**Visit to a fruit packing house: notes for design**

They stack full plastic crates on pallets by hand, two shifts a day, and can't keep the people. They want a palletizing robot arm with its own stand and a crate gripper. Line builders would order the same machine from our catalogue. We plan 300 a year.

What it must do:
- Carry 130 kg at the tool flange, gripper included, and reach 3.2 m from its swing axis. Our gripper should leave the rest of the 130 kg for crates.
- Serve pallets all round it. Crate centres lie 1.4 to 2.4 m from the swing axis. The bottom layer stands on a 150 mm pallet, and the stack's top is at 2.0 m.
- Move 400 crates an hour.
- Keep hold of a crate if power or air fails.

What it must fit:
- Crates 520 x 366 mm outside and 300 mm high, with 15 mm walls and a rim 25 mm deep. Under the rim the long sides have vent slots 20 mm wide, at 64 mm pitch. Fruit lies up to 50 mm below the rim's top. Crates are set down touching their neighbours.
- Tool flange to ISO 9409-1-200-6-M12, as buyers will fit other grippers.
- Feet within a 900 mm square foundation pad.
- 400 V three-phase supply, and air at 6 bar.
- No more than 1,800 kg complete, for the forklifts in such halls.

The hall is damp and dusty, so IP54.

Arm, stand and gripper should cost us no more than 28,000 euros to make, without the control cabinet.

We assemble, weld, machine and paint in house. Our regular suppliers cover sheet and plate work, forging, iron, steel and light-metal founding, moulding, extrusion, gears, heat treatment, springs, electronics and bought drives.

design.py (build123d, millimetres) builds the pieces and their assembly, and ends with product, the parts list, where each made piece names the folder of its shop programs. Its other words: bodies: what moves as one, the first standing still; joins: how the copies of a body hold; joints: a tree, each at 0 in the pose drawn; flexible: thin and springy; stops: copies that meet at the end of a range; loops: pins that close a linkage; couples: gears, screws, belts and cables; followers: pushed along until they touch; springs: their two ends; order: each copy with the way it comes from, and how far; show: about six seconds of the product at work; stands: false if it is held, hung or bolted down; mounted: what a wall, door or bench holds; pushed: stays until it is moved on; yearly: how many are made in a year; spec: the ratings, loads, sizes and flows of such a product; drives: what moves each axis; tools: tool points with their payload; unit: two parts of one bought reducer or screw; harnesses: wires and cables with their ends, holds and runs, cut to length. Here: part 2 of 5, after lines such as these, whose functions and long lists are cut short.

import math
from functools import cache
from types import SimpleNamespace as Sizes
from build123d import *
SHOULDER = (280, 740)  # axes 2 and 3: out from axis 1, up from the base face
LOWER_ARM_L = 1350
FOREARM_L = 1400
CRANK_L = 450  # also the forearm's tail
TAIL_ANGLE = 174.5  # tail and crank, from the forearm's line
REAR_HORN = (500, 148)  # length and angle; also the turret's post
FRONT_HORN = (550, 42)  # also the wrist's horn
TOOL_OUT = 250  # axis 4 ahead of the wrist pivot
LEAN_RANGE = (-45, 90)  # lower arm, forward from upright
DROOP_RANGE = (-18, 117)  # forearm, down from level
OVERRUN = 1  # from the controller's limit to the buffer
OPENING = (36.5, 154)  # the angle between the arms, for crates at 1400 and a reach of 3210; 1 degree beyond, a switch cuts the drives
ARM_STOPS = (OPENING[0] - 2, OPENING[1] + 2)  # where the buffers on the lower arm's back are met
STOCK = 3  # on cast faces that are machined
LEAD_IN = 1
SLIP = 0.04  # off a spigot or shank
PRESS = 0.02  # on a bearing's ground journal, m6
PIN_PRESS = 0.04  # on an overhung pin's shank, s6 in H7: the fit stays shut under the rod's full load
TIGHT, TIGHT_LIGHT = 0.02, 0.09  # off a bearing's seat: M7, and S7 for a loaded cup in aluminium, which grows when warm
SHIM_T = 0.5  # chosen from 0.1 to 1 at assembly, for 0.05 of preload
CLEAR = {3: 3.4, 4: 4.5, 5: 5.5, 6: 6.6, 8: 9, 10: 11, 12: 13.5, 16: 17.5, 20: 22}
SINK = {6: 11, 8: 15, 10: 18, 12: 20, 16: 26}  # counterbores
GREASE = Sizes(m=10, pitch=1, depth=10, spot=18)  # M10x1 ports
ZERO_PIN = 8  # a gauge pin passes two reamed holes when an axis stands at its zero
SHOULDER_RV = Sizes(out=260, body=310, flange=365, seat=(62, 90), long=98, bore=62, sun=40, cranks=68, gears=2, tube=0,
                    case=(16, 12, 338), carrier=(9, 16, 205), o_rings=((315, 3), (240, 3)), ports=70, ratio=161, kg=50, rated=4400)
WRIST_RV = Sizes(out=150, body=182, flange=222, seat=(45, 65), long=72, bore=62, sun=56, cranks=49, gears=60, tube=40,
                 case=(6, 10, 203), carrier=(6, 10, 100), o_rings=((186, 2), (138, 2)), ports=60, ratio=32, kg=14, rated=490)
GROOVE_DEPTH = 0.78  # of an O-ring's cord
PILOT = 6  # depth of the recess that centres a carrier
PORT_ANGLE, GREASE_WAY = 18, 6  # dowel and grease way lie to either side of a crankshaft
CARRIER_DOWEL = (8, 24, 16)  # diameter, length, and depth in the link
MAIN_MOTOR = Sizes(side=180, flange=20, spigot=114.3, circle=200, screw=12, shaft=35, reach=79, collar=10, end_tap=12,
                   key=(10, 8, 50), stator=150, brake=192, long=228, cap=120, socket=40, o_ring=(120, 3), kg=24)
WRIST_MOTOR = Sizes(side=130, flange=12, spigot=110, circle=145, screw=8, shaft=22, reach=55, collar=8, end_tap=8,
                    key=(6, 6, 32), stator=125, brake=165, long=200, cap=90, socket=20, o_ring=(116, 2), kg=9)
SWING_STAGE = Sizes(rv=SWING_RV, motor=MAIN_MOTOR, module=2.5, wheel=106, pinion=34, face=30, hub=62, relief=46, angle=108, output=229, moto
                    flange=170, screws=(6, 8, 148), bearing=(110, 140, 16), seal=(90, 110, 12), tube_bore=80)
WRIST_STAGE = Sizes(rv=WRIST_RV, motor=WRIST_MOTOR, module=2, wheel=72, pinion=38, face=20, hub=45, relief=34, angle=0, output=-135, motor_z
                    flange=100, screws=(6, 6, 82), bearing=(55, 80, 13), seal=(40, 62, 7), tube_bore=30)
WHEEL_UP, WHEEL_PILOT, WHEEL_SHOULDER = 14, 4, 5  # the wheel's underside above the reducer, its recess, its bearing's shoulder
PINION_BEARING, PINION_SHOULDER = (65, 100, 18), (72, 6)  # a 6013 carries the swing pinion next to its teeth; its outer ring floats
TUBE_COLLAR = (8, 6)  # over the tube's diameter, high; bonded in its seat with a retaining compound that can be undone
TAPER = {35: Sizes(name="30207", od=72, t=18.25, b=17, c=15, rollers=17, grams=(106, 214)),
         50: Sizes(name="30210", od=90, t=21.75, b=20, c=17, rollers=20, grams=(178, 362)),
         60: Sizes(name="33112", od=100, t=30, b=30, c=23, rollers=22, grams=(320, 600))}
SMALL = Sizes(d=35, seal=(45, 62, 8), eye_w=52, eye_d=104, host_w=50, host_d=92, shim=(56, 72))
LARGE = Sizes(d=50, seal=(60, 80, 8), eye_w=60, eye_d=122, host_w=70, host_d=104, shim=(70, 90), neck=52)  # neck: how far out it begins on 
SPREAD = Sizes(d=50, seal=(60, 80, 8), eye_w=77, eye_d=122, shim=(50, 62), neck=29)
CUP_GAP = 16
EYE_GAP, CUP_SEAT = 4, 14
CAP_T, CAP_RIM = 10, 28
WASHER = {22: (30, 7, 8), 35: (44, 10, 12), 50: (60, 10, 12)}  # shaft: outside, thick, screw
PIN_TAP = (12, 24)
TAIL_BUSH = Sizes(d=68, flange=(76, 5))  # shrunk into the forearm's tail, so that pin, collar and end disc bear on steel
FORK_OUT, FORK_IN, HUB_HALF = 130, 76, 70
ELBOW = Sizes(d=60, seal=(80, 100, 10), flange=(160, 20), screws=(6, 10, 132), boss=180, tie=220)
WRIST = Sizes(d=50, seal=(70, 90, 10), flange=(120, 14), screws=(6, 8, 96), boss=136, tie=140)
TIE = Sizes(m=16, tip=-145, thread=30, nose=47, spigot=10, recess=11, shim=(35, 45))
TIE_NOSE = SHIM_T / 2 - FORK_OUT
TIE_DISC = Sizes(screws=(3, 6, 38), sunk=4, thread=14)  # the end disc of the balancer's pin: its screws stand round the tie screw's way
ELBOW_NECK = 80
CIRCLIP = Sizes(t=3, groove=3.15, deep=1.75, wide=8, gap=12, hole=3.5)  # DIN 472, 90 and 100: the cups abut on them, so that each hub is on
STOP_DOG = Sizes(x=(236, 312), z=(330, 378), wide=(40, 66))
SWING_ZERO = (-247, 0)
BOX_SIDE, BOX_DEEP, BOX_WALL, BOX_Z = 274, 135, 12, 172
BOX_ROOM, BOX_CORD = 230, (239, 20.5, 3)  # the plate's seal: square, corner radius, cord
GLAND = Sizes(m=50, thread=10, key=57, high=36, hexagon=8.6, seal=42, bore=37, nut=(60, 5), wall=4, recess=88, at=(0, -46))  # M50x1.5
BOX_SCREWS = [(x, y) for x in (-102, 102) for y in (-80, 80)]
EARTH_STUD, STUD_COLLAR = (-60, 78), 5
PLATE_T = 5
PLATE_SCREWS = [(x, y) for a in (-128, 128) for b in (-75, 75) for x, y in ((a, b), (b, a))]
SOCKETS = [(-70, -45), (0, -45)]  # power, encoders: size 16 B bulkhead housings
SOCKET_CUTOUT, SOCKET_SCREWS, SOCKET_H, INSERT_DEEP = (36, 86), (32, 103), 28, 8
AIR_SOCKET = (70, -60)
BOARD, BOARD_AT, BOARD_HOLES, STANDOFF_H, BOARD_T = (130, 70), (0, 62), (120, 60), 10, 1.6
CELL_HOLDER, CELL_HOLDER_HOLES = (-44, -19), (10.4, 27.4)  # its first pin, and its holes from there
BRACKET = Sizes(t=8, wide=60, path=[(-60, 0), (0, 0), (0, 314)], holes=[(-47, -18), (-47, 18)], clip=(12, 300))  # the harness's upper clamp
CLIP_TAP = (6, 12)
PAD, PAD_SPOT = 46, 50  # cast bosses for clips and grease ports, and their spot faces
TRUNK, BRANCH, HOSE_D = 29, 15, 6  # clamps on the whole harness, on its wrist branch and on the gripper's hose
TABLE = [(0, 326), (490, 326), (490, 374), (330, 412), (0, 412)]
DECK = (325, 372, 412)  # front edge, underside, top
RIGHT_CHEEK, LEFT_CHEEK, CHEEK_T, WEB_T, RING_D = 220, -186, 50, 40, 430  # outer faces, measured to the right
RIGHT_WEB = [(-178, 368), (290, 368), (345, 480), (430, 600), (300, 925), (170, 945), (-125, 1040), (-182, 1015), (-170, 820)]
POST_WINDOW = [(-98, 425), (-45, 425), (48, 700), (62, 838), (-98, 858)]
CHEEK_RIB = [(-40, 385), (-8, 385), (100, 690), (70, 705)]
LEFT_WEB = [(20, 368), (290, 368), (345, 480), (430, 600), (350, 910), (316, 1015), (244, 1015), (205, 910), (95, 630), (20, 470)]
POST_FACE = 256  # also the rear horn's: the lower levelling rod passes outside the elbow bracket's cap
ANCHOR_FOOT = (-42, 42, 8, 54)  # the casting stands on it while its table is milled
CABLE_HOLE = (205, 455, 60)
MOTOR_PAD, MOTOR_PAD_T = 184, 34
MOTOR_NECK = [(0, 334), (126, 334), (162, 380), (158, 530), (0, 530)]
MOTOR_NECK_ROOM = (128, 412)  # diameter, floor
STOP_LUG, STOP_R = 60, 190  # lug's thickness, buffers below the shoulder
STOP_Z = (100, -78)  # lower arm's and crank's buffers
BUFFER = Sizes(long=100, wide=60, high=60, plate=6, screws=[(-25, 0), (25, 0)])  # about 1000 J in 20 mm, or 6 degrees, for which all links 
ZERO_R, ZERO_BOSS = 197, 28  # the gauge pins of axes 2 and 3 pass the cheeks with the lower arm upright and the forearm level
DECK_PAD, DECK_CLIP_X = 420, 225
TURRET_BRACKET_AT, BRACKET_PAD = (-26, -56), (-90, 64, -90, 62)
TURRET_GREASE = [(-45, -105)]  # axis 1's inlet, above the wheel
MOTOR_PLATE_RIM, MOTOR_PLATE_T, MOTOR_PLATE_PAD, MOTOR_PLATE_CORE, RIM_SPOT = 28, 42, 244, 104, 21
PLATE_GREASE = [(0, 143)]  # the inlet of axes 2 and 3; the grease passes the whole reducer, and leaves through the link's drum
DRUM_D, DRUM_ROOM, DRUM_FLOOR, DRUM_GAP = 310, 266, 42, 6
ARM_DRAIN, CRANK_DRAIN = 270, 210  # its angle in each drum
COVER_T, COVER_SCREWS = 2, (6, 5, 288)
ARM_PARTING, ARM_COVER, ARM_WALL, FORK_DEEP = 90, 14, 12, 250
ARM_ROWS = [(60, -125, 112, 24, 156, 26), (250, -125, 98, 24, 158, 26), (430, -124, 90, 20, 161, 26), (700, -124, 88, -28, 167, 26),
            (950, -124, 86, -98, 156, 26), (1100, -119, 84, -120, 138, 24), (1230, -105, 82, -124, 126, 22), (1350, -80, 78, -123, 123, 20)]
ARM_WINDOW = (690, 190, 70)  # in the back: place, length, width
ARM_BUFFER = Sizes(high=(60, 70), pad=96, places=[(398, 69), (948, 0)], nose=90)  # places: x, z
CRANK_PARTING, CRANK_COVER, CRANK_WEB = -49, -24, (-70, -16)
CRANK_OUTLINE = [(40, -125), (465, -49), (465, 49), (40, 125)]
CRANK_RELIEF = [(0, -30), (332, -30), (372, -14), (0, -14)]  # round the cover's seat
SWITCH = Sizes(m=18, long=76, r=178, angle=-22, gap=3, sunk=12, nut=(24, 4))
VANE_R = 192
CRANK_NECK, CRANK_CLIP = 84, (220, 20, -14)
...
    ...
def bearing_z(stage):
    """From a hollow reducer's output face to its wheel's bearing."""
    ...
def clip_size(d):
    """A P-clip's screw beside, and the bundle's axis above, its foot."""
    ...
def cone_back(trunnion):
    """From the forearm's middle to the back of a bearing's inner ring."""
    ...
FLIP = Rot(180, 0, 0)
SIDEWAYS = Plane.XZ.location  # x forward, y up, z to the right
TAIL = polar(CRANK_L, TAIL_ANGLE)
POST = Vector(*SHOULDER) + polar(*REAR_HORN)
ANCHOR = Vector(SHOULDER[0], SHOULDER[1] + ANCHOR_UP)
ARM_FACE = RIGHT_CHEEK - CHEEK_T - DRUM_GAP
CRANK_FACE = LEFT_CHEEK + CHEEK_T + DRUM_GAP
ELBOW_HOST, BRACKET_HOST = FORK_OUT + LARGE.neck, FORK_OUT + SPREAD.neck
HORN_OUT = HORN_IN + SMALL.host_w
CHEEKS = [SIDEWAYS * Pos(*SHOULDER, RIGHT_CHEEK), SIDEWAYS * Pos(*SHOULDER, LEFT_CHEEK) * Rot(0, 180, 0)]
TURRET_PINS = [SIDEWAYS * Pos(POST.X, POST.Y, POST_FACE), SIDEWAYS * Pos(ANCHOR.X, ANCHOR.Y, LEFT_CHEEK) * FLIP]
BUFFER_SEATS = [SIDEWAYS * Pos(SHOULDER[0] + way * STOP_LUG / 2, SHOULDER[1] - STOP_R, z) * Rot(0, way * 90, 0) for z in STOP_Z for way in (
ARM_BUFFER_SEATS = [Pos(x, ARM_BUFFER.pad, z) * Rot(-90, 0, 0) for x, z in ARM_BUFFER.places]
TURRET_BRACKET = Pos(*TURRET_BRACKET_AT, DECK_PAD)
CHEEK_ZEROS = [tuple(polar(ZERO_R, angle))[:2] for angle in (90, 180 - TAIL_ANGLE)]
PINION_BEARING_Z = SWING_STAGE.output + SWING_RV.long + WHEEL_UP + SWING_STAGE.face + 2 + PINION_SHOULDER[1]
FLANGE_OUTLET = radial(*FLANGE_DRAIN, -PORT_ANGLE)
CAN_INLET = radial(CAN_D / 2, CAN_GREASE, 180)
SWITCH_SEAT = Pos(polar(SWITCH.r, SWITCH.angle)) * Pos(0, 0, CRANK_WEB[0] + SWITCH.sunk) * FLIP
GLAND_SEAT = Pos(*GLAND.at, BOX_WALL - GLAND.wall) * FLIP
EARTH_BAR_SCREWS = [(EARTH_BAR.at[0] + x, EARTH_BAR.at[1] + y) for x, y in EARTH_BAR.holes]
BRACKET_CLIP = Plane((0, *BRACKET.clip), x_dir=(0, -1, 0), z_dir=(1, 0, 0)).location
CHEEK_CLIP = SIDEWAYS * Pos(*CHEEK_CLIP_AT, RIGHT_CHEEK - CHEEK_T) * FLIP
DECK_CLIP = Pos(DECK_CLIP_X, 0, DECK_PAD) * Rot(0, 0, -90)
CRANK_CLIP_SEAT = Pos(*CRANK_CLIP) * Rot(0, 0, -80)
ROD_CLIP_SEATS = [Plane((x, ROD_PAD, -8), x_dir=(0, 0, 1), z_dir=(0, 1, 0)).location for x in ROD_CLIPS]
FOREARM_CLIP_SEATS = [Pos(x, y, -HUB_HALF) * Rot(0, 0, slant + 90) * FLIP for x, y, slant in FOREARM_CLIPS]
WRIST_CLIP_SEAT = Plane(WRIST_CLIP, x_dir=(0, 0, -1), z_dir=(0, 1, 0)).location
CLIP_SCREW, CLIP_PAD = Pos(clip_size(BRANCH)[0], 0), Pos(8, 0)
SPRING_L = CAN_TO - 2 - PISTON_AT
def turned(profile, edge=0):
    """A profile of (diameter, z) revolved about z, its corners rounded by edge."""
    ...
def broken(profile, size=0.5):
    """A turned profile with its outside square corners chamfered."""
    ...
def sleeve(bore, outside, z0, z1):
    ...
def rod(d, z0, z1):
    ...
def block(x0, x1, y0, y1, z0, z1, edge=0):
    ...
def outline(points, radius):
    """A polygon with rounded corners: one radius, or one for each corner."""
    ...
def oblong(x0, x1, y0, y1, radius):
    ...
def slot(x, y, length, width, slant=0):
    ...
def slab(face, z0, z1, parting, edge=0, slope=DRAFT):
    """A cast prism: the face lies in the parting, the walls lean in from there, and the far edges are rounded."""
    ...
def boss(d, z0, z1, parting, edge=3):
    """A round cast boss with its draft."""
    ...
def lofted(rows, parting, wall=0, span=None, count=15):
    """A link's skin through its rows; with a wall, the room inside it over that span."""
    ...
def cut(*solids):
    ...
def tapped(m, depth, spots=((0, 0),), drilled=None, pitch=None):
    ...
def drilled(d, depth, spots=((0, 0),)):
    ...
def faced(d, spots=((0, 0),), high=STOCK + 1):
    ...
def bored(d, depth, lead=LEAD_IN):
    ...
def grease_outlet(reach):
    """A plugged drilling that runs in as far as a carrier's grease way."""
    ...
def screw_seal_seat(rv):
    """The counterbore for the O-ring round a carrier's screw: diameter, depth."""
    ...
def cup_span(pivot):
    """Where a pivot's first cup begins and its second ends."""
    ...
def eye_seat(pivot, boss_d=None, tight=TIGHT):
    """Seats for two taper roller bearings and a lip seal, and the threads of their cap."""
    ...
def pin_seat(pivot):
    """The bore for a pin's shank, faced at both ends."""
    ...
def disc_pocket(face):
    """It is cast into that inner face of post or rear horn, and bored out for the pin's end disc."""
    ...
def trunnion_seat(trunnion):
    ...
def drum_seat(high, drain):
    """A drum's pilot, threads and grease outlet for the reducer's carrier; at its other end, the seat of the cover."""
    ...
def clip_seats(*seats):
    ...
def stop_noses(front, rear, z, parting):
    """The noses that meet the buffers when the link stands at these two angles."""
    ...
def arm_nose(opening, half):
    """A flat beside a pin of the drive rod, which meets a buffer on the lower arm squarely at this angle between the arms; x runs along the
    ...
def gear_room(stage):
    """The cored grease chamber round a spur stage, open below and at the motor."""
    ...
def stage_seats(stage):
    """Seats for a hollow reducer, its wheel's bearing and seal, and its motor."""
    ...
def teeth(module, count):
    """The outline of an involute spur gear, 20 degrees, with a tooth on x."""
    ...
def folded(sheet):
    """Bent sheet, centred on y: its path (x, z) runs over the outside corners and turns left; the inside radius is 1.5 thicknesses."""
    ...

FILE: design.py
@cache
def connector_box_casting():
    half, room = BOX_SIDE / 2 + 1, BOX_ROOM / 2
    with BuildPart() as part:
        add(slab(oblong(-half, half, -half, half, 28), -STOCK, BOX_DEEP + STOCK, -STOCK))
        cut(slab(oblong(-room, room, -room, room, 16), BOX_WALL, BOX_DEEP + 5, BOX_DEEP + 5, 3))
    return part.part


@cache
def make_connector_box():
    side, corner, cord = BOX_CORD
    with BuildPart() as part:
        add(connector_box_casting())
        cut(rod(400, -10, 0), rod(400, BOX_DEEP, BOX_DEEP + 10))
        drilled(SINK[8], 2, at([*BOX_SCREWS, EARTH_STUD, *EARTH_BAR_SCREWS], BOX_WALL + 1))
        drilled(6, BOX_WALL, at([EARTH_STUD, *EARTH_BAR_SCREWS], BOX_WALL))
        drilled(CLEAR[8], BOX_WALL, at(BOX_SCREWS, BOX_WALL))
        tapped(5, 12, at(PLATE_SCREWS, BOX_DEEP))
        with Locations(GLAND_SEAT):
            faced(GLAND.recess, high=BOX_WALL)
            drilled(GLAND.m + 0.3, GLAND.wall)
        with BuildSketch(Plane.XY.offset(BOX_DEEP)):
            RectangleRounded(side + 4, side + 4, corner + 2)
            RectangleRounded(side - 4, side - 4, corner - 2, mode=Mode.SUBTRACT)
        extrude(amount=-GROOVE_DEPTH * cord, mode=Mode.SUBTRACT)
    return part.part


@cache
def make_connector_plate():
    with BuildPart() as part:
        with BuildSketch():
            RectangleRounded(BOX_SIDE - 4, BOX_SIDE - 4, 25)
            with Locations(*PLATE_SCREWS):
                Circle(CLEAR[5] / 2, mode=Mode.SUBTRACT)
            with Locations(*SOCKETS):
                RectangleRounded(*SOCKET_CUTOUT, 2, mode=Mode.SUBTRACT)
            with Locations(AIR_SOCKET):
                Circle(8.2, mode=Mode.SUBTRACT)
        extrude(amount=PLATE_T)
        for m, spots in plate_threads().items():
            drilled(m, PLATE_T, at(spots, PLATE_T))
    return part.part


def plate_threads():
    return {4: [(x + u, y + v) for x, y in SOCKETS for u, v in grid(*SOCKET_SCREWS)],
            3: [(BOARD_AT[0] + u, BOARD_AT[1] + v) for u, v in grid(*BOARD_HOLES)]}


@cache
def make_encoder_board():
    with BuildPart() as part:
        with BuildSketch():
            Rectangle(*BOARD)
            with Locations(*grid(*BOARD_HOLES), *[(CELL_HOLDER[0] + x, CELL_HOLDER[1]) for x in CELL_HOLDER_HOLES]):
                Circle(1.6, mode=Mode.SUBTRACT)
        extrude(amount=BOARD_T)
    return part.part


@cache
def make_harness_bracket():
    with BuildPart() as part:
        add(folded(BRACKET))
        drilled(CLEAR[6], BRACKET.t, at(BRACKET.holes, BRACKET.t))
        with Locations(BRACKET_CLIP):
            drilled(6, BRACKET.t, [(clip_size(TRUNK)[0], 0)])
    return part.part


# ================================================================ turret
def stop_dog():
    """It widens toward its root, and strikes with its lower edge."""
    (x0, x1), corners = STOP_DOG.x, list(zip(STOP_DOG.wide, STOP_DOG.z))
    flank = [(way * wide / 2, z) for way in (1, -1) for wide, z in corners[::way]]
    return Plane.YZ.offset(x0).location * Solid.extrude(outline(flank, 3), (0, 0, x1 - x0))


@cache
def turret_skin():
    right, left, motor = RIGHT_CHEEK - CHEEK_T, LEFT_CHEEK + CHEEK_T, motor_place(SWING_STAGE)
    half, (front, under, top) = MOTOR_PAD / 2, DECK
    with BuildPart() as part:
        add(turned(TABLE[1:] + TABLE[:1], 2))
        add(block(30, front, -right - 20, -left + 20, under, top - 2, 8))
        with Locations(SIDEWAYS):
            web = slab(outline(RIGHT_WEB, (20, 50, 80, 20, 20, 120, 20, 20, 200)), right, right + WEB_T, right, 8)
            add(web - slab(outline(POST_WINDOW, (20, 20, 200, 25, 25)), right - 1, right + WEB_T + 1, right + WEB_T + 1, slope=4))
            add(slab(outline(CHEEK_RIB, 10), right + 10, RIGHT_CHEEK - 2, right + 10, 5))
            add(slab(outline(LEFT_WEB, (15, 50, 80, 20, 20, 15, 15, 20, 20, 20)), left - WEB_T, left, left, 8))
            with Locations(SHOULDER):
                add([boss(RING_D, right, RIGHT_CHEEK + STOCK, right, 10), boss(RING_D, LEFT_CHEEK - STOCK, left, left, 10)])
            add(Pos(POST) * boss(SMALL.host_d + 16, right, POST_FACE + STOCK, right, 8))
            with Locations(ANCHOR):
                add([boss(SMALL.host_d, LEFT_CHEEK - STOCK, left + STOCK, left + STOCK), block(*ANCHOR_FOOT, LEFT_CHEEK + 1, left + 2, 2)])
            for z0, z1 in ((STOP_Z[0] - BUFFER.long / 2 - 4, right + 20), (left - 20, STOP_Z[1] + BUFFER.long / 2 + 4)):  # lugs for the buffers
                add(block(SHOULDER[0] - STOP_LUG / 2, SHOULDER[0] + STOP_LUG / 2, top - 20, SHOULDER[1] - STOP_R + BUFFER.wide / 2, z0, z1, 4))
        add([stop_dog(), Pos(*SWING_ZERO) * turned(sleeve(0, ZERO_BOSS - 2, STOP_DOG.z[0], under), 2)])
        with Locations((motor.X, motor.Y)):
            add([turned(MOTOR_NECK, 10), slab(oblong(-half, half, -half, half, 20), motor.Z - MOTOR_PAD_T, motor.Z + STOCK, motor.Z + STOCK, 6)])
        add(block(*BRACKET_PAD, top - 15, DECK_PAD + STOCK, 3))
        with Locations(DECK_CLIP * CLIP_PAD, *at(TURRET_GREASE, DECK_PAD)):
            add(boss(PAD, -20, STOCK, -20, 2))
    return part.part


@cache
def turret_room():
    motor = motor_place(SWING_STAGE)
    neck = turned(sleeve(0, *MOTOR_NECK_ROOM, motor.Z - MOTOR_PAD_T - 2), 12)
    mouth = turned(sleeve(0, MAIN_MOTOR.spigot - 2 * STOCK, motor.Z - 2 * MOTOR_PAD_T, motor.Z + 14), 3)  # the pinion's bearing passes it
    return gear_room(SWING_STAGE) + Pos(motor.X, motor.Y) * (neck + mouth) + SIDEWAYS * Pos(POST) * disc_pocket(RIGHT_CHEEK - CHEEK_T)


@cache
def make_turret():
    stage, motor = SWING_STAGE, motor_place(SWING_STAGE)
    with BuildPart() as part:
        add(turret_skin())
        cut(turret_room())
        cut(rod(520, 300, stage.output + stage.rv.seat[1]))
        cut(Pos(motor) * block(-100, 100, -100, 100, 0, 10))
        cut(block(*BRACKET_PAD, DECK_PAD, DECK_PAD + 5))
        faced(PAD_SPOT, at(TURRET_GREASE, DECK_PAD))
        stage_seats(stage)
        drilled(PINION_BEARING[1], MOTOR_NECK_ROOM[1] - PINION_BEARING_Z + 2, [(motor.X, motor.Y, MOTOR_NECK_ROOM[1])])
        drilled(ZERO_PIN, DECK[1] - TABLE[0][1] + 4, [(*SWING_ZERO, DECK[1] + 4)])
        with Locations(*[cheek * Pos(*spot) for cheek, spot in zip(CHEEKS, CHEEK_ZEROS)]):
            drilled(ZERO_PIN, CHEEK_T)
        with Locations(*CHEEKS):
            faced(RING_D + 2)
            bored(SHOULDER_RV.body, CHEEK_T + 1)
            tapped(12, 28, ring(*SHOULDER_RV.case))
        for z in (RIGHT_CHEEK, LEFT_CHEEK + CHEEK_T + 1):
            with Locations(SIDEWAYS * Pos(*CABLE_HOLE[:2], z)):
                drilled(CABLE_HOLE[2], CHEEK_T + 1)
        with Locations(*TURRET_PINS):
            faced(SMALL.host_d + 18)
            bored(SMALL.d, SMALL.host_w)
            drilled(WASHER[SMALL.d][0] + 6, 38, [(0, 0, -SMALL.host_w)])
        with Locations(*BUFFER_SEATS[::2]):
            drilled(10, STOP_LUG, BUFFER.screws)
        with Locations(TURRET_BRACKET):
            tapped(*CLIP_TAP, BRACKET.holes)
        with Locations(CHEEK_CLIP):
            tapped(*CLIP_TAP, [(clip_size(TRUNK)[0], 0)])
        clip_seats(DECK_CLIP)
        tapped(GREASE.m, GREASE.depth, at(TURRET_GREASE, DECK_PAD), 34, GREASE.pitch)
    return part.part


@cache
def motor_plate_casting():
    rim, step, top = SHOULDER_RV.flange, MOTOR_PLATE_RIM + 2, MOTOR_PLATE_T + STOCK
    return turned([(MOTOR_PLATE_CORE - 3, -STOCK), (rim + 1.5, -STOCK), (rim, step), (MOTOR_PLATE_PAD + 12, step), (MOTOR_PLATE_PAD, top), (MOTOR_PLATE_CORE, top)], 2.5)


@cache
def make_motor_plate():
    rv = SHOULDER_RV
    with BuildPart() as part:
        add(motor_plate_casting())
        with Locations(FLIP):
            faced(400)
            bored(rv.body, rv.long - rv.seat[1] + 2)
        with Locations((0, 0, MOTOR_PLATE_T)):
            faced(400)
            bored(MAIN_MOTOR.spigot, MOTOR_PLATE_T)
            tapped(MAIN_MOTOR.screw, 20, motor_ring(MAIN_MOTOR))
        with Locations((0, 0, MOTOR_PLATE_RIM)):
            faced(RIM_SPOT, ring(*rv.case) + PLATE_GREASE)
            drilled(CLEAR[12], MOTOR_PLATE_RIM, ring(*rv.case))
            tapped(GREASE.m, GREASE.depth, PLATE_GREASE, 20, GREASE.pitch)
    return part.part


# ================================================================ spur stages of axes 1 and 4
def wheel_profile(stage):
    tip, (journal, _, wide), bore, seat = stage.module * (stage.wheel + 2), stage.bearing, stage.rv.tube + 4, stage.face + WHEEL_SHOULDER
    return broken([(bore, WHEEL_PILOT), (stage.flange, WHEEL_PILOT), (stage.flange, 0), (tip, 0), (tip, stage.face), (journal + 7, stage.face),
                   (journal + 7, seat), (journal + PRESS, seat), (journal + PRESS, seat + wide), (bore, seat + wide)])


def wheel(stage):
    m = stage.screws[1]
    with BuildPart() as part:
        add(turned([(d + 0.02 * (d > stage.module * (stage.wheel + 1.9)), z) for d, z in wheel_profile(stage)]))
        extrude(teeth(stage.module, stage.wheel), amount=100, both=True, mode=Mode.INTERSECT)
        with Locations(*at(ring(*stage.screws), stage.face)):
            CounterBoreHole(CLEAR[m] / 2, SINK[m] / 2, m + 2, stage.face)
    return part.part


def pinion_end(stage):
    """The pinion's toothed end, from the motor's flange."""
    return stage.output + stage.rv.long + WHEEL_UP - 2 - stage.motor_z


def pinion_profile(stage):
    motor, tip, end = stage.motor, stage.module * (stage.pinion + 2), pinion_end(stage)
    teeth_top, (journal_d, _, wide), (shoulder, high) = end + stage.face + 4, PINION_BEARING, PINION_SHOULDER
    seat = teeth_top + high
    neck = [(shoulder, teeth_top), (shoulder, seat), (journal_d + PRESS, seat), (journal_d + PRESS, seat + wide + 1), (stage.hub, seat + wide + 1)]
    return broken([(stage.relief, end), (tip, end), (tip, teeth_top), *(neck if stage is SWING_STAGE else [(stage.hub, teeth_top)]), (stage.hub, -motor.collar),
                   (motor.shaft, -motor.collar), (motor.shaft, -motor.reach - 0.5), (stage.relief, -motor.reach - 0.5)])


def keyway_to(motor):
    """DIN 6885: from the axis to the floor of the hub's keyway."""
    return motor.shaft / 2 + {10: 3.3, 6: 2.8}[motor.key[0]]


def pinion(stage):
    motor = stage.motor
    with BuildPart() as part:
        add(turned([(d + 0.02 * (d > stage.module * (stage.pinion + 1.9)), z) for d, z in pinion_profile(stage)]))
        extrude(teeth(stage.module, stage.pinion), amount=250, both=True, mode=Mode.INTERSECT)
        cut(block(0, keyway_to(motor), -motor.key[0] / 2, motor.key[0] / 2, -motor.reach - 1, 0))
    return part.part


def tube_profile(stage):
    d, bore, top = stage.rv.tube, stage.tube_bore, bearing_z(stage) + stage.bearing[2] + stage.seal[2] + 3
    mouth = [(UNION.rotor + 0.1, top), (UNION.rotor + 0.1, top - 20), (bore, top - 20)] if stage is WRIST_STAGE else [(bore + 4, top), (bore, top - 4)]
    return broken([(bore, -TUBE_COLLAR[1]), (d + TUBE_COLLAR[0] - 0.1, -TUBE_COLLAR[1]), (d + TUBE_COLLAR[0] - 0.1, 0), (d, 0), (d, top - 4), (d - 3, top), *mouth])


@cache
def make_swing_wheel():
    return wheel(SWING_STAGE)


@cache
def make_wrist_wheel():
    return wheel(WRIST_STAGE)


@cache
def make_swing_pinion():
    return pinion(SWING_STAGE)


@cache
def make_wrist_pinion():
    return pinion(WRIST_STAGE)


@cache
def make_swing_tube():
    return turned(tube_profile(SWING_STAGE))


@cache
def make_wrist_tube():
    return turned(tube_profile(WRIST_STAGE))


# ================================================================ lower arm, crank and drive rod
@cache
def lower_arm_skin():
    with BuildPart() as part:
        add(lofted(ARM_ROWS, ARM_PARTING))
        add(boss(DRUM_D, ARM_COVER - STOCK, ARM_FACE + STOCK, ARM_PARTING))
        add(Pos(LOWER_ARM_L, 0) * boss(ELBOW.boss, -FORK_OUT - STOCK, FORK_OUT + STOCK, ARM_PARTING))
        add(stop_noses(90 - LEAN_RANGE[1] - OVERRUN, 90 - LEAN_RANGE[0] + OVERRUN, STOP_Z[0], ARM_PARTING))
        add(Pos(ZERO_R, 0) * boss(ZERO_BOSS, ARM_FACE - 14, ARM_FACE, ARM_FACE - 14, 2))
        for x, z in ARM_BUFFER.places:  # the buffers' pads
            long, wide = BUFFER.long / 2 + 8, BUFFER.wide / 2 + 4
            add(slab(oblong(x - long, x + long, 70, ARM_BUFFER.pad + STOCK + 2, 4), z - wide, max(z + wide, ARM_PARTING + 6), ARM_PARTING))
    return part.part


@cache
def lower_arm_rooms():
    """What the cores leave open: the beam, the drum, the fork and the window in the back."""
    crotch, (x, long, wide) = LOWER_ARM_L - FORK_DEEP, ARM_WINDOW
    return [lofted(ARM_ROWS, ARM_PARTING, ARM_WALL, (DRUM_D / 2 + 5, crotch - 16), 11),
            boss(DRUM_ROOM, ARM_COVER - 5, ARM_FACE - DRUM_FLOOR, ARM_COVER - 5, 12),
            block(crotch, LOWER_ARM_L + 140, -150, 150, -FORK_IN, FORK_IN, 20),
            SIDEWAYS * Pos(0, 0, -130) * Solid.extrude(slot(x, ARM_PARTING, long, wide), (0, 0, 80)),
            Pos(crotch - 30, -8, 0) * Rot(0, 90, 0) * rod(100, 0, 40)]


@cache
def make_lower_arm():
    with BuildPart() as part:
        add(lower_arm_skin())
        for room in lower_arm_rooms():
            cut(room)
        with Locations((0, 0, ARM_FACE)):
            drum_seat(ARM_FACE - ARM_COVER, ARM_DRAIN)
            drilled(ZERO_PIN, 12, [(ZERO_R, 0)])
        with Locations(Pos(LOWER_ARM_L, 0, FORK_OUT), Pos(LOWER_ARM_L, 0, -FORK_OUT) * FLIP):
            trunnion_seat(ELBOW)
        with Locations(*ARM_BUFFER_SEATS):
            cut(block(-65, 65, -110, 110, 0, 10))
            drilled(10, 30, BUFFER.screws)
    return part.part


@cache
def crank_casting():
    with BuildPart() as part:
        add(slab(outline(CRANK_OUTLINE, 12), *CRANK_WEB, CRANK_PARTING, 8))
        cut(turned(CRANK_RELIEF))
        add(boss(DRUM_D, CRANK_FACE - STOCK, CRANK_COVER + STOCK, CRANK_PARTING))
        with Locations((CRANK_L, 0)):
            add(boss(LARGE.host_d + 4, CRANK_WEB[0] - 2, CRANK_WEB[1] + 2, CRANK_PARTING, 6))
            add(boss(CRANK_NECK, CRANK_PARTING, LARGE.host_w / 2 + STOCK, CRANK_PARTING))
        add(stop_noses(TAIL_ANGLE - DROOP_RANGE[1] - OVERRUN, TAIL_ANGLE - DROOP_RANGE[0] + OVERRUN, STOP_Z[1], CRANK_PARTING))
        add(Pos(ZERO_R, 0) * boss(ZERO_BOSS + 4, CRANK_FACE, CRANK_PARTING, CRANK_PARTING, 2))
        add(CRANK_CLIP_SEAT * CLIP_PAD * boss(PAD, -10, STOCK, -10, 2))
        cut(boss(DRUM_ROOM, CRANK_FACE + DRUM_FLOOR, CRANK_COVER + 5, CRANK_COVER + 5, 12))
    return part.part


@cache
def make_crank():
    with BuildPart() as part:
        add(crank_casting())
        with Locations(Pos(0, 0, CRANK_FACE) * FLIP):
            drum_seat(CRANK_COVER - CRANK_FACE, CRANK_DRAIN)
            drilled(ZERO_PIN, 12, [(ZERO_R, 0)])
        with Locations(SWITCH_SEAT):
            faced(40, high=SWITCH.sunk + 1)
            drilled(SWITCH.m, 24)
            drilled(SWITCH.m + 2, 40, [(0, 0, -24)])
        with Locations((CRANK_L, 0, LARGE.host_w / 2)):
            faced(CRANK_NECK + 2)
            bored(LARGE.d, LARGE.host_w)
            drilled(WASHER[LARGE.d][0] + 6, 40, [(0, 0, -LARGE.host_w)])
        clip_seats(CRANK_CLIP_SEAT)
    return part.part


def drum_cover(vane=()):
    with BuildPart() as part:
        with BuildSketch():
            if vane:
                with BuildLine():
                    rim = CenterArc((0, 0), VANE_R, vane[0], vane[1] - vane[0])
                    Polyline(rim @ 1, (0, 0), rim @ 0)
                make_face()
            Circle(DRUM_D / 2 - 3)
            with Locations(*ring(*COVER_SCREWS)):
                Circle(CLEAR[COVER_SCREWS[1]] / 2, mode=Mode.SUBTRACT)
        extrude(amount=COVER_T)
    return part.part


@cache
def make_drum_cover():
    return drum_cover()

@cache
def make_vane_cover():
    """The lower arm's cover, which lies face down."""
    return drum_cover([180 - TAIL_ANGLE - SWITCH.angle - opening for opening in (OPENING[1] + 1, OPENING[0] - 1)])


@cache
def drive_rod_casting():
    half = LARGE.eye_w / 2
    with BuildPart() as part:
        add(slab(outline(ROD_OUTLINE, (12, 200, 200, 12, 12, 140, 140, 12)), -ROD_HALF, ROD_HALF, 0, 6))
        pocket = outline(ROD_POCKET, (14, 182, 182, 14, 14, 142, 142, 14))
        cut(slab(pocket, 10, ROD_HALF + 1, ROD_HALF + 1, 5, 8), slab(pocket, -ROD_HALF - 1, -10, -ROD_HALF - 1, 5, 8))
        with Locations((0, 0), (LOWER_ARM_L, 0)):
            add(boss(LARGE.eye_d, -half, half + STOCK, 0, 2))
        add(arm_nose(ARM_STOPS[0], ROD_HALF - 1))
        for x in ROD_CLIPS:
            add(slab(oblong(x - 14, x + 14, ROD_PAD - 20, ROD_PAD + STOCK, 3), -19, 19, 0))
    return part.part


@cache
def make_drive_rod():
    with BuildPart() as part:
        add(drive_rod_casting())
        with Locations((0, 0, LARGE.eye_w / 2), (LOWER_ARM_L, 0, LARGE.eye_w / 2)):
            eye_seat(LARGE)
        clip_seats(*ROD_CLIP_SEATS)
    return part.part


# ================================================================ forearm, elbow bracket and levelling rods
@cache
def forearm_skin():
    with BuildPart() as part:
        add(lofted(FOREARM_ROWS, 0, count=24))
        add(boss(ELBOW.boss, -HUB_HALF - STOCK, HUB_HALF + STOCK, 0))
        add(Pos(FOREARM_L, 0) * boss(WRIST.boss, -HUB_HALF - STOCK, HUB_HALF + STOCK, 0))
        add(Pos(TAIL) * boss(LARGE.host_d, -LARGE.host_w / 2 - STOCK, LARGE.host_w / 2 + STOCK, 0))
        add(Pos(TAIL) * Rot(0, 0, 180 - ARM_STOPS[1]) * arm_nose(ARM_STOPS[1], BUFFER.wide / 2 - 2))
        for seat, root in zip(FOREARM_CLIP_SEATS, (-26, -18)):
            add(seat * CLIP_PAD * boss(PAD, root, STOCK, root, 2))
    return part.part


@cache
def forearm_rooms():
    """What the core leaves open: the beam round the elbow's hub, the long windows and the cable way."""
    beam = lofted(FOREARM_ROWS, 0, FOREARM_WALL, (60 - CRANK_L, FOREARM_L - 66), 21) - rod(ELBOW.boss - 14, -80, 80)
    return [beam, slab(slot(*FOREARM_WINDOW), -100, 100, 0), slab(slot(*FOREARM_PORT), -100, -20, -20)]


def hub_depth(trunnion):
    return HUB_HALF - cone_back(trunnion) + TAPER[trunnion.d].t


@cache
def make_forearm():
    with BuildPart() as part:
        add(forearm_skin())
        for room in forearm_rooms():
            cut(room)
        for x, trunnion in ((0, ELBOW), (FOREARM_L, WRIST)):
            od, back = TAPER[trunnion.d].od, hub_depth(trunnion)
            with Locations(Pos(x, 0, HUB_HALF), Pos(x, 0, -HUB_HALF) * FLIP):
                faced(trunnion.boss + 2)
                bored(od - TIGHT_LIGHT, HUB_HALF + 1)
                cut(rod(od + 2 * CIRCLIP.deep, -back - CIRCLIP.t, CIRCLIP.groove - back - CIRCLIP.t))
        with Locations((TAIL.X, TAIL.Y, LARGE.host_w / 2)):
            faced(LARGE.host_d + 2, [(0, 0, 0), (0, 0, -LARGE.host_w - STOCK - 1)])
            drilled(TAIL_BUSH.flange[0] + 1, TAIL_BUSH.flange[1])
            with Locations((0, 0, -TAIL_BUSH.flange[1])):
                bored(TAIL_BUSH.d, LARGE.host_w)
        clip_seats(*FOREARM_CLIP_SEATS)
    return part.part


def tail_bush_profile():
    (flange, thick), outside = TAIL_BUSH.flange, TAIL_BUSH.d + TIGHT_LIGHT
    return broken([(LARGE.d, -LARGE.host_w), (outside, -LARGE.host_w), (outside, -thick), (flange, -thick), (flange, 0), (LARGE.d, 0)], 0.8)


@cache
def make_tail_bush():
    return turned(tail_bush_profile())


@cache
def elbow_bracket_casting():
    mid, hub = (HORN_IN + HORN_OUT) / 2, BRACKET_HOST + EYE_GAP
    with BuildPart() as part:
        add(slab(outline(BRACKET_OUTLINE, (12, 30, 30, 12, 12, 150, 300, 12)), HORN_IN + 3, HORN_OUT - 3, mid, 6))
        for points in BRACKET_POCKETS:
            cut(slab(outline(points, 12), mid + 7, HORN_OUT, HORN_OUT, 5, 6), slab(outline(points, 12), HORN_IN, mid - 7, HORN_IN, 5, 6))
        add([boss(BRACKET_HUB, HORN_IN + 1, HORN_OUT - 1, mid, 1.5), boss(SPREAD.eye_d + 4, hub, hub + SPREAD.eye_w + STOCK, mid, 2)])
        with Locations(polar(*REAR_HORN)):
            add(boss(SMALL.host_d, HORN_IN - STOCK, POST_FACE + STOCK, mid))
            cut(disc_pocket(HORN_IN - STOCK))
        add(Pos(polar(*FRONT_HORN)) * boss(SMALL.host_d, HORN_IN - STOCK, HORN_OUT + STOCK, mid))
    return part.part


@cache
def make_elbow_bracket():
    with BuildPart() as part:
        add(elbow_bracket_casting())
        with Locations((0, 0, BRACKET_HOST + EYE_GAP + SPREAD.eye_w)):
            eye_seat(SPREAD, SPREAD.eye_d + 4, TIGHT_LIGHT)
        with Locations(Pos(polar(*REAR_HORN)) * Pos(0, 0, POST_FACE)):
            faced(SMALL.host_d + 2)
            bored(SMALL.d, SMALL.host_w)
            drilled(WASHER[SMALL.d][0] + 6, 22, [(0, 0, -SMALL.host_w)])
        with Locations(Pos(polar(*FRONT_HORN)) * Pos(0, 0, HORN_IN) * FLIP):
            pin_seat(SMALL)
    return part.part


@cache
def rod_eye_casting(reach):
    end = reach + STOCK
    with BuildPart() as part:
        add(boss(SMALL.eye_d, -SMALL.eye_w / 2, SMALL.eye_w / 2 + STOCK, 0, 2))
        add(Rot(0, 90, 0) * turned([(0, 30), (40, 30), (44, 56), (EYE_NECK, 72), (EYE_NECK, end), (0, end + 1)]))
    return part.part


def weld_spigot(d):
    return turned([(0, 0), (d, 0), (d, EYE_SPIGOT - LEAD_IN), (d - 2 * LEAD_IN, EYE_SPIGOT), (0, EYE_SPIGOT)])


def rod_eye(spigot):
    """An eye whose neck ends in a spigot for a tube, or else in a thread for the balancer's rod."""
    with BuildPart() as part:
        add(rod_eye_casting(EYE_REACH))
        with Locations((0, 0, SMALL.eye_w / 2)):
            eye_seat(SMALL)
        with Locations(Pos(EYE_REACH, 0) * Rot(0, 90, 0)):
            faced(EYE_NECK + 4, high=20)
            if spigot:
                add(weld_spigot(spigot))
            else:
                tapped(*EYE_TAP)
    return part.part


@cache
def make_rod_eye():
    return rod_eye(TUBE_SPIGOT)


@cache
def make_balancer_eye():
    return rod_eye(None)


def level_tube(centres):
    d, wall = LEVEL_TUBE
    return turned(sleeve(d - 2 * wall, d, EYE_REACH, centres - EYE_REACH))


@cache
def make_lower_level_tube():
    return level_tube(LOWER_ARM_L)


@cache
def make_upper_level_tube():
    return level_tube(FOREARM_L)


# ================================================================ pins, trunnions, caps and washers
def journal(pivot, z=0):
    """A pin's seal collar and bearing journal, from its root at z outward."""
    bearing = TAPER[pivot.d]
    first, last = z + CUP_SEAT + bearing.t - bearing.b, z + journal_end(pivot)
    return [(pivot.seal[0], z), (pivot.seal[0], first - 2), (pivot.seal[0] - 1.5, first), (pivot.d + PRESS, first), (pivot.d + PRESS, last), (0, last)]


def cone_gap(pivot):
    """Between the two cones of a pivot."""
    bearing = TAPER[pivot.d]
    return CUP_GAP + 2 * (bearing.t - bearing.b) if pivot is SPREAD else 0


def journal_end(pivot):
    return CUP_SEAT + TAPER[pivot.d].t + TAPER[pivot.d].b + cone_gap(pivot) - 0.5


def pin_profile(pivot):
    return broken([(0, 0.5 - pivot.host_w), (pivot.d + PIN_PRESS, 0.5 - pivot.host_w), (pivot.d + PIN_PRESS, 0), *journal(pivot)], LEAD_IN)


def pin_ends(pivot):
    return [Pos(0, 0, journal_end(pivot)), Pos(0, 0, 0.5 - pivot.host_w) * FLIP]


def pin(pivot):
    with BuildPart() as part:
        add(turned(pin_profile(pivot)))
        with Locations(*pin_ends(pivot)):
            tapped(*PIN_TAP)
    return part.part


def cap_profile(pivot):
    od = TAPER[pivot.d].od
    spigot = EYE_GAP + pivot.eye_w - cup_span(pivot)[1] - (0 if pivot is SPREAD else SHIM_T)
    return broken([(0, 5), (od - 10, 5), (od - 10, -spigot), (od - SLIP, -spigot), (od - SLIP, 0), (od + CAP_RIM, 0), (od + CAP_RIM, CAP_T), (0, CAP_T)])


def cap(pivot):
    with BuildPart() as part:
        add(turned(cap_profile(pivot)))
        drilled(CLEAR[6], CAP_T, at(cap_ring(pivot), CAP_T))
    return part.part


def washer_profile(shaft):
    d, t, m = WASHER[shaft]
    head = 2.24 * m  # ISO 10642
    return broken([(CLEAR[m], 0), (d, 0), (d, t), (head, t), (CLEAR[m], t - (head - CLEAR[m]) / 2)])


def tie_disc_profile():
    d, t, _ = WASHER[LARGE.d]
    return broken(sleeve(0, d, 0, t))


def trunnion_top(trunnion, pivot=None):
    return pivot.neck + journal_end(pivot) if pivot else trunnion.flange[1]


def trunnion_profile(trunnion, pivot=None, left=False):
    body, (flange, thick), shoulder = trunnion.seal[0] - SLIP, trunnion.flange, cone_back(trunnion) - FORK_OUT
    end = shoulder - TAPER[trunnion.d].b
    pilot, tip = (TIE.shim[0], TIE_NOSE + TIE.recess) if left else (TIE.shim[0] - SLIP, TIE_NOSE - TIE.spigot)
    nose = [(0, tip), (pilot, tip), (pilot, TIE_NOSE), (TIE.nose, TIE_NOSE), (TIE.nose, end)]
    outer = [(ELBOW_NECK, thick), (ELBOW_NECK, pivot.neck), *journal(pivot, pivot.neck)] if pivot else [(0, thick)]
    return broken([*nose, (trunnion.d + PRESS, end), (trunnion.d + PRESS, shoulder), (body, shoulder), (body, SHIM_T), (flange, SHIM_T), (flange, thick), *outer], LEAD_IN)


def half_shim(trunnion):
    """It stands out a little beyond the flange, for the pliers."""
    with BuildPart() as part:
        with BuildSketch():
            Circle(trunnion.flange[0] / 2 + 2)
            Circle(trunnion.seal[0] / 2 + 1, mode=Mode.SUBTRACT)
            with Locations(*ring(*trunnion.screws)):
                Circle(CLEAR[trunnion.screws[1]] / 2, mode=Mode.SUBTRACT)
            split(bisect_by=Plane((0, 0.5, 0), z_dir=(0, 1, 0)))
        extrude(amount=SHIM_T)
    return part.part


def trunnion_shaft(trunnion, pivot=None, left=False):
    """Those of the elbow go on outward as the pin of another pivot."""
    m, thick, top = trunnion.screws[1], trunnion.flange[1], trunnion_top(trunnion, pivot)
    with BuildPart() as part:
        add(turned(trunnion_profile(trunnion, pivot, left)))
        with Locations(*at(ring(*trunnion.screws), thick)):
            CounterBoreHole(CLEAR[m] / 2, SINK[m] / 2, m, thick)
        drilled(m, thick, at(jack_ring(trunnion), thick))
        if left:
            with Locations((0, 0, top)):
                CounterBoreHole(CLEAR[TIE.m] / 2, SINK[TIE.m] / 2, top - TIE.tip - trunnion.tie)
        else:
            with Locations(Pos(0, 0, TIE_NOSE - TIE.spigot) * FLIP):
                tapped(TIE.m, TIE.thread)
        if pivot and left:
            tapped(TIE_DISC.screws[1], TIE_DISC.thread, at(ring(*TIE_DISC.screws), top))
        elif pivot:
            tapped(*PIN_TAP, [(0, 0, top)])
    return part.part


@cache
def make_small_pin():
    return pin(SMALL)


@cache
def make_large_pin():
    return pin(LARGE)


@cache
def make_small_cap():
    return cap(SMALL)


@cache
def make_large_cap():
    return cap(LARGE)


@cache
def make_small_end_disc():
    return turned(washer_profile(SMALL.d))


@cache
def make_large_end_disc():
    return turned(washer_profile(LARGE.d))


@cache
def make_pinion_end_disc():
    return turned(washer_profile(WRIST_MOTOR.shaft))


@cache
def make_trunnion_end_disc():
    m, thick = TIE_DISC.screws[1], WASHER[LARGE.d][1]
    with BuildPart() as part:
        add(turned(tie_disc_profile()))
        with Locations(*at(ring(*TIE_DISC.screws), thick)):
            CounterBoreHole(CLEAR[m] / 2, SINK[m] / 2, TIE_DISC.sunk)
    return part.part


@cache
def make_elbow_trunnion():
    return trunnion_shaft(ELBOW, LARGE, left=True)


@cache
def make_bracket_trunnion():
    return trunnion_shaft(ELBOW, SPREAD)


@cache
def make_bracket_cap():
    return cap(SPREAD)


def cup_spacer_profile():
    od = TAPER[SPREAD.d].od
    return broken(sleeve(od - 12, od - 0.3, 0, CUP_GAP))


def cone_spacer_profile():
    return broken(sleeve(SPREAD.d + 0.2, SPREAD.d + 8, 0, cone_gap(SPREAD) - SHIM_T))


@cache
def make_cup_spacer():
    return turned(cup_spacer_profile())


@cache
def make_cone_spacer():
    return turned(cone_spacer_profile())


@cache
def make_wrist_trunnion():
    return trunnion_shaft(WRIST)


@cache
def make_left_wrist_trunnion():
    return trunnion_shaft(WRIST, left=True)


@cache
def make_elbow_shim():
    return half_shim(ELBOW)


@cache
def make_wrist_shim():
    return half_shim(WRIST)


# ================================================================ balancer
@cache
def balancer_head_skin():
    end = CAN_FROM + EYE_SPIGOT + STOCK
    with BuildPart() as part:
        add(boss(LARGE.eye_d, -LARGE.eye_w / 2, LARGE.eye_w / 2 + STOCK, 0, 2))
        add(Rot(0, 90, 0) * turned([(0, 40), (50, 40), (54, 66), (150, 132), (CAN_D, 150), (CAN_D, end), (0, end)]))
    return part.part


@cache
def balancer_head_room():
    return Rot(0, 90, 0) * turned([(0, 92), (44, 92), (122, 146), (126, CAN_FROM + 30), (0, CAN_FROM + 30)], 8)


@cache
def make_balancer_head():
    with BuildPart() as part:
        add(balancer_head_skin())
        with Locations(Pos(CAN_FROM, 0) * Rot(0, 90, 0)):
            faced(CAN_D + 4, high=30)
            add(weld_spigot(CAN_SPIGOT))
        cut(balancer_head_room())
        with Locations((0, 0, LARGE.eye_w / 2)):
            eye_seat(LARGE)
    return part.part


@cache
def make_balancer_can():
    with BuildPart() as part:
        add(turned(sleeve(CAN_D - 2 * CAN_WALL, CAN_D, CAN_FROM, CAN_TO - 5)))  # it ends inside the flange, to leave room for the bead
        with Locations(CAN_INLET):
            drilled(GREASE.m, CAN_WALL + 1)
    return part.part


def can_flange_profile():
    return broken(sleeve(CAN_D + 0.4, CAN_FLANGE, -CAN_FLANGE_T, 0))


@cache
def make_can_flange():
    with BuildPart() as part:
        add(turned(can_flange_profile()))
        drilled(CAN_SCREWS[1], CAN_FLANGE_T, ring(*CAN_SCREWS))
    return part.part


def spring_guide_profile():
    guide, ((flange, thick), (step, top)) = SPRING_GUIDE, SPRING_GUIDE.steps
    return broken([(guide.bore, 0), (flange, 0), (flange, thick), (step, thick), (step, top), (guide.d, top), (guide.d, guide.long - 15),
                   (guide.d - 6, guide.long), (guide.bore, guide.long)])


@cache
def make_spring_guide():
    return turned(spring_guide_profile())


def end_plate_profile():
    (boss_d, top), (bore, outside, long), spigot = END_BOSS, BUSH, SPRING_GUIDE.bore - 0.3
    inner, bush = -2 - SPRING_GUIDE.boss, top - WIPER[2]
    return broken([(bore + 2, inner), (spigot, inner), (spigot, -2), (CAN_D, -2), (CAN_D, 0), (CAN_FLANGE, 0), (CAN_FLANGE, END_PLATE_T), (boss_d, END_PLATE_T),
                   (boss_d, top), (WIPER[1], top), (WIPER[1], bush), (outside, bush), (outside, bush - long), (bore + 2, bush - long)])


@cache
def make_can_end_plate():
    with BuildPart() as part:
        add(turned(end_plate_profile()))
        drilled(CLEAR[CAN_SCREWS[1]], END_PLATE_T, at(ring(*CAN_SCREWS), END_PLATE_T))
    return part.part


def piston_profile():
    spigot, high = SPRING_GUIDE.bore - 0.3, SPRING_GUIDE.boss
    return broken([(CLEAR[20], -PISTON_T), (PISTON_D, -PISTON_T), (PISTON_D, 0), (spigot, 0), (spigot, high), (BUSH[0] + 0.1, high), (BUSH[0] + 0.1, 0), (CLEAR[20], 0)])


@cache
def make_piston():
    with BuildPart() as part:
        add(turned(piston_profile()))
        cut(turned(sleeve(*GUIDE_RING)))
        drilled(PISTON_VENTS[1], PISTON_T + SPRING_GUIDE.boss, at(ring(*PISTON_VENTS), SPRING_GUIDE.boss))
    return part.part


@cache
def make_piston_rod():
    with BuildPart() as part:
        add(rod(BUSH[0], 0, PISTON_ROD_L))
        with Locations(Pos(0, 0, PISTON_ROD_L), FLIP):
            tapped(*PISTON_ROD_TAP)
    return part.part


def coil_spring(spring):
    return turned(sleeve(spring.od - 2 * spring.wire, spring.od, 0, SPRING_L - 2 * spring.seat))


@cache
def make_outer_spring():
    return coil_spring(SPRINGS["outer"])


@cache
def make_inner_spring():
    return coil_spring(SPRINGS["inner"])


@cache
def make_core_spring():
    return coil_spring(SPRINGS["core"])


# ================================================================ wrist (x forward, y left, z up, from its pivot)
@cache
def wrist_housing_skin():
    stage, mid = WRIST_STAGE, sum(WRIST_SIDE) / 2
    under, motor = stage.output + stage.rv.seat[1] - STOCK, TOOL_OUT + motor_place(stage).X
    with BuildPart() as part:
        with Locations(SIDEWAYS):
            horn = slab(outline(WRIST_HORN, (14, 14, 14, 25, 40, 14)), *WRIST_SIDE, mid, 8)
            window = outline(WRIST_WINDOW, (14, 20, 10, 10, 14))
            add(horn - slab(window, mid, WRIST_SIDE[1] + 1, WRIST_SIDE[1] + 1, slope=6) - slab(window, WRIST_SIDE[0] - 1, mid, WRIST_SIDE[0] - 1, slope=6))
            add(slab(outline(WRIST_LUG, (14, 14, 14, 200, 14)), -WRIST_LUG_OUT, -WRIST_SIDE[0], 5 - mid, 8))
            add([boss(WRIST.boss, FORK_IN, FORK_OUT + STOCK, mid), boss(WRIST.boss, -FORK_OUT - STOCK, -FORK_IN, -mid)])
            add(Pos(polar(*FRONT_HORN)) * boss(SMALL.host_d, FORK_OUT - SMALL.host_w - STOCK, FORK_OUT + STOCK, mid))
        add(Pos(TOOL_OUT, 0) * boss(WRIST_DRUM, under, WRIST_TOP, under, 8))
        add(Pos(TOOL_OUT, 0) * Pos(*TOOL_ZERO) * rod(ZERO_BOSS - 8, under + 0.5, under + 10))
        add(block(TOOL_OUT, motor + WRIST_BLOCK.half, -WRIST_BLOCK.half, WRIST_BLOCK.half, WRIST_BLOCK.under, WRIST_TOP - 2, 10))
        add(block(TOOL_OUT - 56, motor + 66, -66, 66, WRIST_TOP - 20, stage.motor_z + STOCK, 3))
        add(WRIST_CLIP_SEAT * CLIP_PAD * boss(PAD, -40, STOCK, -40, 2))
        cut(SIDEWAYS * slab(outline(WRIST_POCKET, 16), mid + 1, WRIST_SIDE[1] + 1, WRIST_SIDE[1] + 1, 5, 6))
    return part.part


@cache
def make_wrist_housing():
    stage = WRIST_STAGE
    with BuildPart() as part:
        add(wrist_housing_skin())
        cut(block(TOOL_OUT - 60, 440, -70, 70, stage.motor_z, stage.motor_z + 5))
        with Locations((TOOL_OUT, 0)):
            cut(gear_room(stage))
            cut(rod(2 * TOOL_ZERO[0] + ZERO_BOSS, -100, stage.output + stage.rv.seat[1]))
            drilled(ZERO_PIN, 8, [(*TOOL_ZERO, stage.output + stage.rv.seat[1] + 8)])
            stage_seats(stage)
            tapped(6, 14, [(0, way * UNION.screws / 2, stage.motor_z) for way in (1, -1)])
        tapped(GREASE.m, GREASE.depth, at(WRIST_GREASE, stage.motor_z), 42, GREASE.pitch)
        with Locations(SIDEWAYS * Pos(0, 0, FORK_OUT), SIDEWAYS * Pos(0, 0, -FORK_OUT) * FLIP):
            trunnion_seat(WRIST)
        with Locations(SIDEWAYS * Pos(polar(*FRONT_HORN)) * Pos(0, 0, FORK_OUT)):
            pin_seat(SMALL)
        clip_seats(WRIST_CLIP_SEAT)
    return part.part


def tool_flange_profile():
    seat, collar = FLANGE_T - PILOT, WRIST_RV.tube + TUBE_COLLAR[0]
    return broken([(WRIST_STAGE.tube_bore, PILOT), (FLANGE_RECESS, PILOT), (FLANGE_RECESS, 0), (FLANGE_D, 0), (FLANGE_D, FLANGE_T), (WRIST_RV.out, FLANGE_T),
                   (WRIST_RV.out, seat), (collar, seat), (collar, seat - TUBE_COLLAR[1]), (WRIST_STAGE.tube_bore, seat - TUBE_COLLAR[1])])


@cache
def make_tool_flange():
    with BuildPart() as part:
        add(turned(tool_flange_profile()))
        with Locations(FLIP):
            drilled(12, FLANGE_T, [*ring(*TOOL_SCREWS), TOOL_DOWEL])  # six threads and the dowel hole
            drilled(SINK[10], PILOT + FLANGE_SINK, carrier_ring(WRIST_RV))
            drilled(CLEAR[10], FLANGE_T, carrier_ring(WRIST_RV))
            drilled(ZERO_PIN, FLANGE_T, [TOOL_ZERO])
        with Locations((0, 0, FLANGE_T - PILOT)):
            drilled(*screw_seal_seat(WRIST_RV), carrier_ring(WRIST_RV))
            drilled(CARRIER_DOWEL[0], CARRIER_DOWEL[2], carrier_dowel(WRIST_RV))
            drilled(GREASE_WAY, FLANGE_T - PILOT - FLANGE_DRAIN[1], grease_way(WRIST_RV))
        with Locations(FLANGE_OUTLET):
            grease_outlet(FLANGE_DRAIN[0] - WRIST_RV.ports)
    return part.part


# ================================================================ gripper
def spacer_profile():
    return broken([(SPACER_BORE, -5), (SPACER_SPIGOT - 0.1, -5), (SPACER_SPIGOT - 0.1, 0), (SPACER_D, 0), (SPACER_D, SPACER_H),
                   (FLANGE_RECESS - 0.1, SPACER_H), (FLANGE_RECESS - 0.1, SPACER_H + 5), (SPACER_BORE, SPACER_H + 5)])


@cache
def make_gripper_spacer():
    with BuildPart() as part:
        add(turned(spacer_profile()))
        drilled(CLEAR[12], SPACER_H, at(ring(*TOOL_SCREWS), SPACER_H))
        drilled(12, SPACER_H, [(*TOOL_DOWEL, SPACER_H)])
    return part.part


def gripper_threads():
    return {8: COMB.screws + CYLINDER_FOOT.screws, 4: [(RAIL.x + x, way * RAIL.y) for way in (1, -1) for x in RAIL.holes],
            3: [(VALVE_AT[0] + x, VALVE_AT[1] + y) for x, y in VALVE_HOLES], 6: [(TOOL_CLIP[0] - clip_size(HOSE_D)[0], TOOL_CLIP[1])]}


@cache
def make_gripper_plate():
    long, wide, thick = GRIP_PLATE
    with BuildPart() as part:
        with BuildSketch():
            RectangleRounded(long, wide, 20)
        extrude(amount=thick)
        with Locations((0, 0, thick)):
            bored(SPACER_SPIGOT, thick)
            drilled(CLEAR[12], thick, ring(*TOOL_SCREWS))
            drilled(12, thick, [TOOL_DOWEL])
            drilled(CLEAR[ZERO_PIN], thick, [TOOL_ZERO])
            for m, spots in gripper_threads().items():
                drilled(m, thick, spots)
    return part.part


def tooth_places():
    count, step = JAW_SLOTS[:2]
    return [(k - (count - 1) / 2) * step for k in range(count)]


def slotted(jaw):
    """A jaw's row of upright slots, and the openings for its ledge's teeth."""
    (low, high), half, play = jaw.slots, (LEDGE.tooth[1] + LEDGE.play) / 2, LEDGE.play
    for y in tooth_places():
        extrude(Plane.YZ.offset(-JAW_X) * slot(y, (low + high) / 2, high - low, JAW_SLOTS[2], 90), amount=2 * JAW_X, dir=(1, 0, 0), mode=Mode.SUBTRACT)
    cut(*[block(-JAW_X, JAW_X, y - half, y + half, LEDGE.z, LEDGE.z + LEDGE.t + play) for y in tooth_places()])


@cache
def make_comb_jaw():
    with BuildPart() as part:
        add(folded(COMB))
        drilled(CLEAR[8], COMB.t, COMB.screws)
        extrude(slot(TOOL_ZERO[0] - 10, 0, 30, 10), amount=COMB.t, dir=(0, 0, -1), mode=Mode.SUBTRACT)  # a notch for the gauge pin
        slotted(COMB)
    return part.part


def ledge(jaw):
    """From the jaw's inner face; the rounded teeth find the crate's slots."""
    with BuildPart() as part:
        with BuildSketch() as sketch:
            Rectangle(jaw.back, LEDGE.long, align=(Align.MAX, Align.CENTER))
            with Locations(*[(0, y) for y in tooth_places()]):
                Rectangle(*LEDGE.tooth, align=(Align.MIN, Align.CENTER))
            fillet(sketch.vertices().group_by(Axis.X)[-1], 4)
        extrude(amount=LEDGE.t)
    return part.part


@cache
def make_comb_ledge():
    return ledge(COMB)


@cache
def make_hook_ledge():
    return ledge(HOOK)


def rim_strip():
    return block(0, RIM_STRIP.wide, -LEDGE.long / 2, LEDGE.long / 2, 0, LEDGE.t)


@cache
def make_comb_strip():
    return rim_strip()


@cache
def make_hook_strip():
    return rim_strip()


def make_jaw_pad():
    return block(0, JAW_PAD.t, -JAW_PAD.long / 2, JAW_PAD.long / 2, 0, JAW_PAD.high)


def carriage_screws():
    return [(RAIL.carriage + x, way * RAIL.y + y) for way in (1, -1) for x, y in grid(RAIL.pattern, RAIL.pattern)]
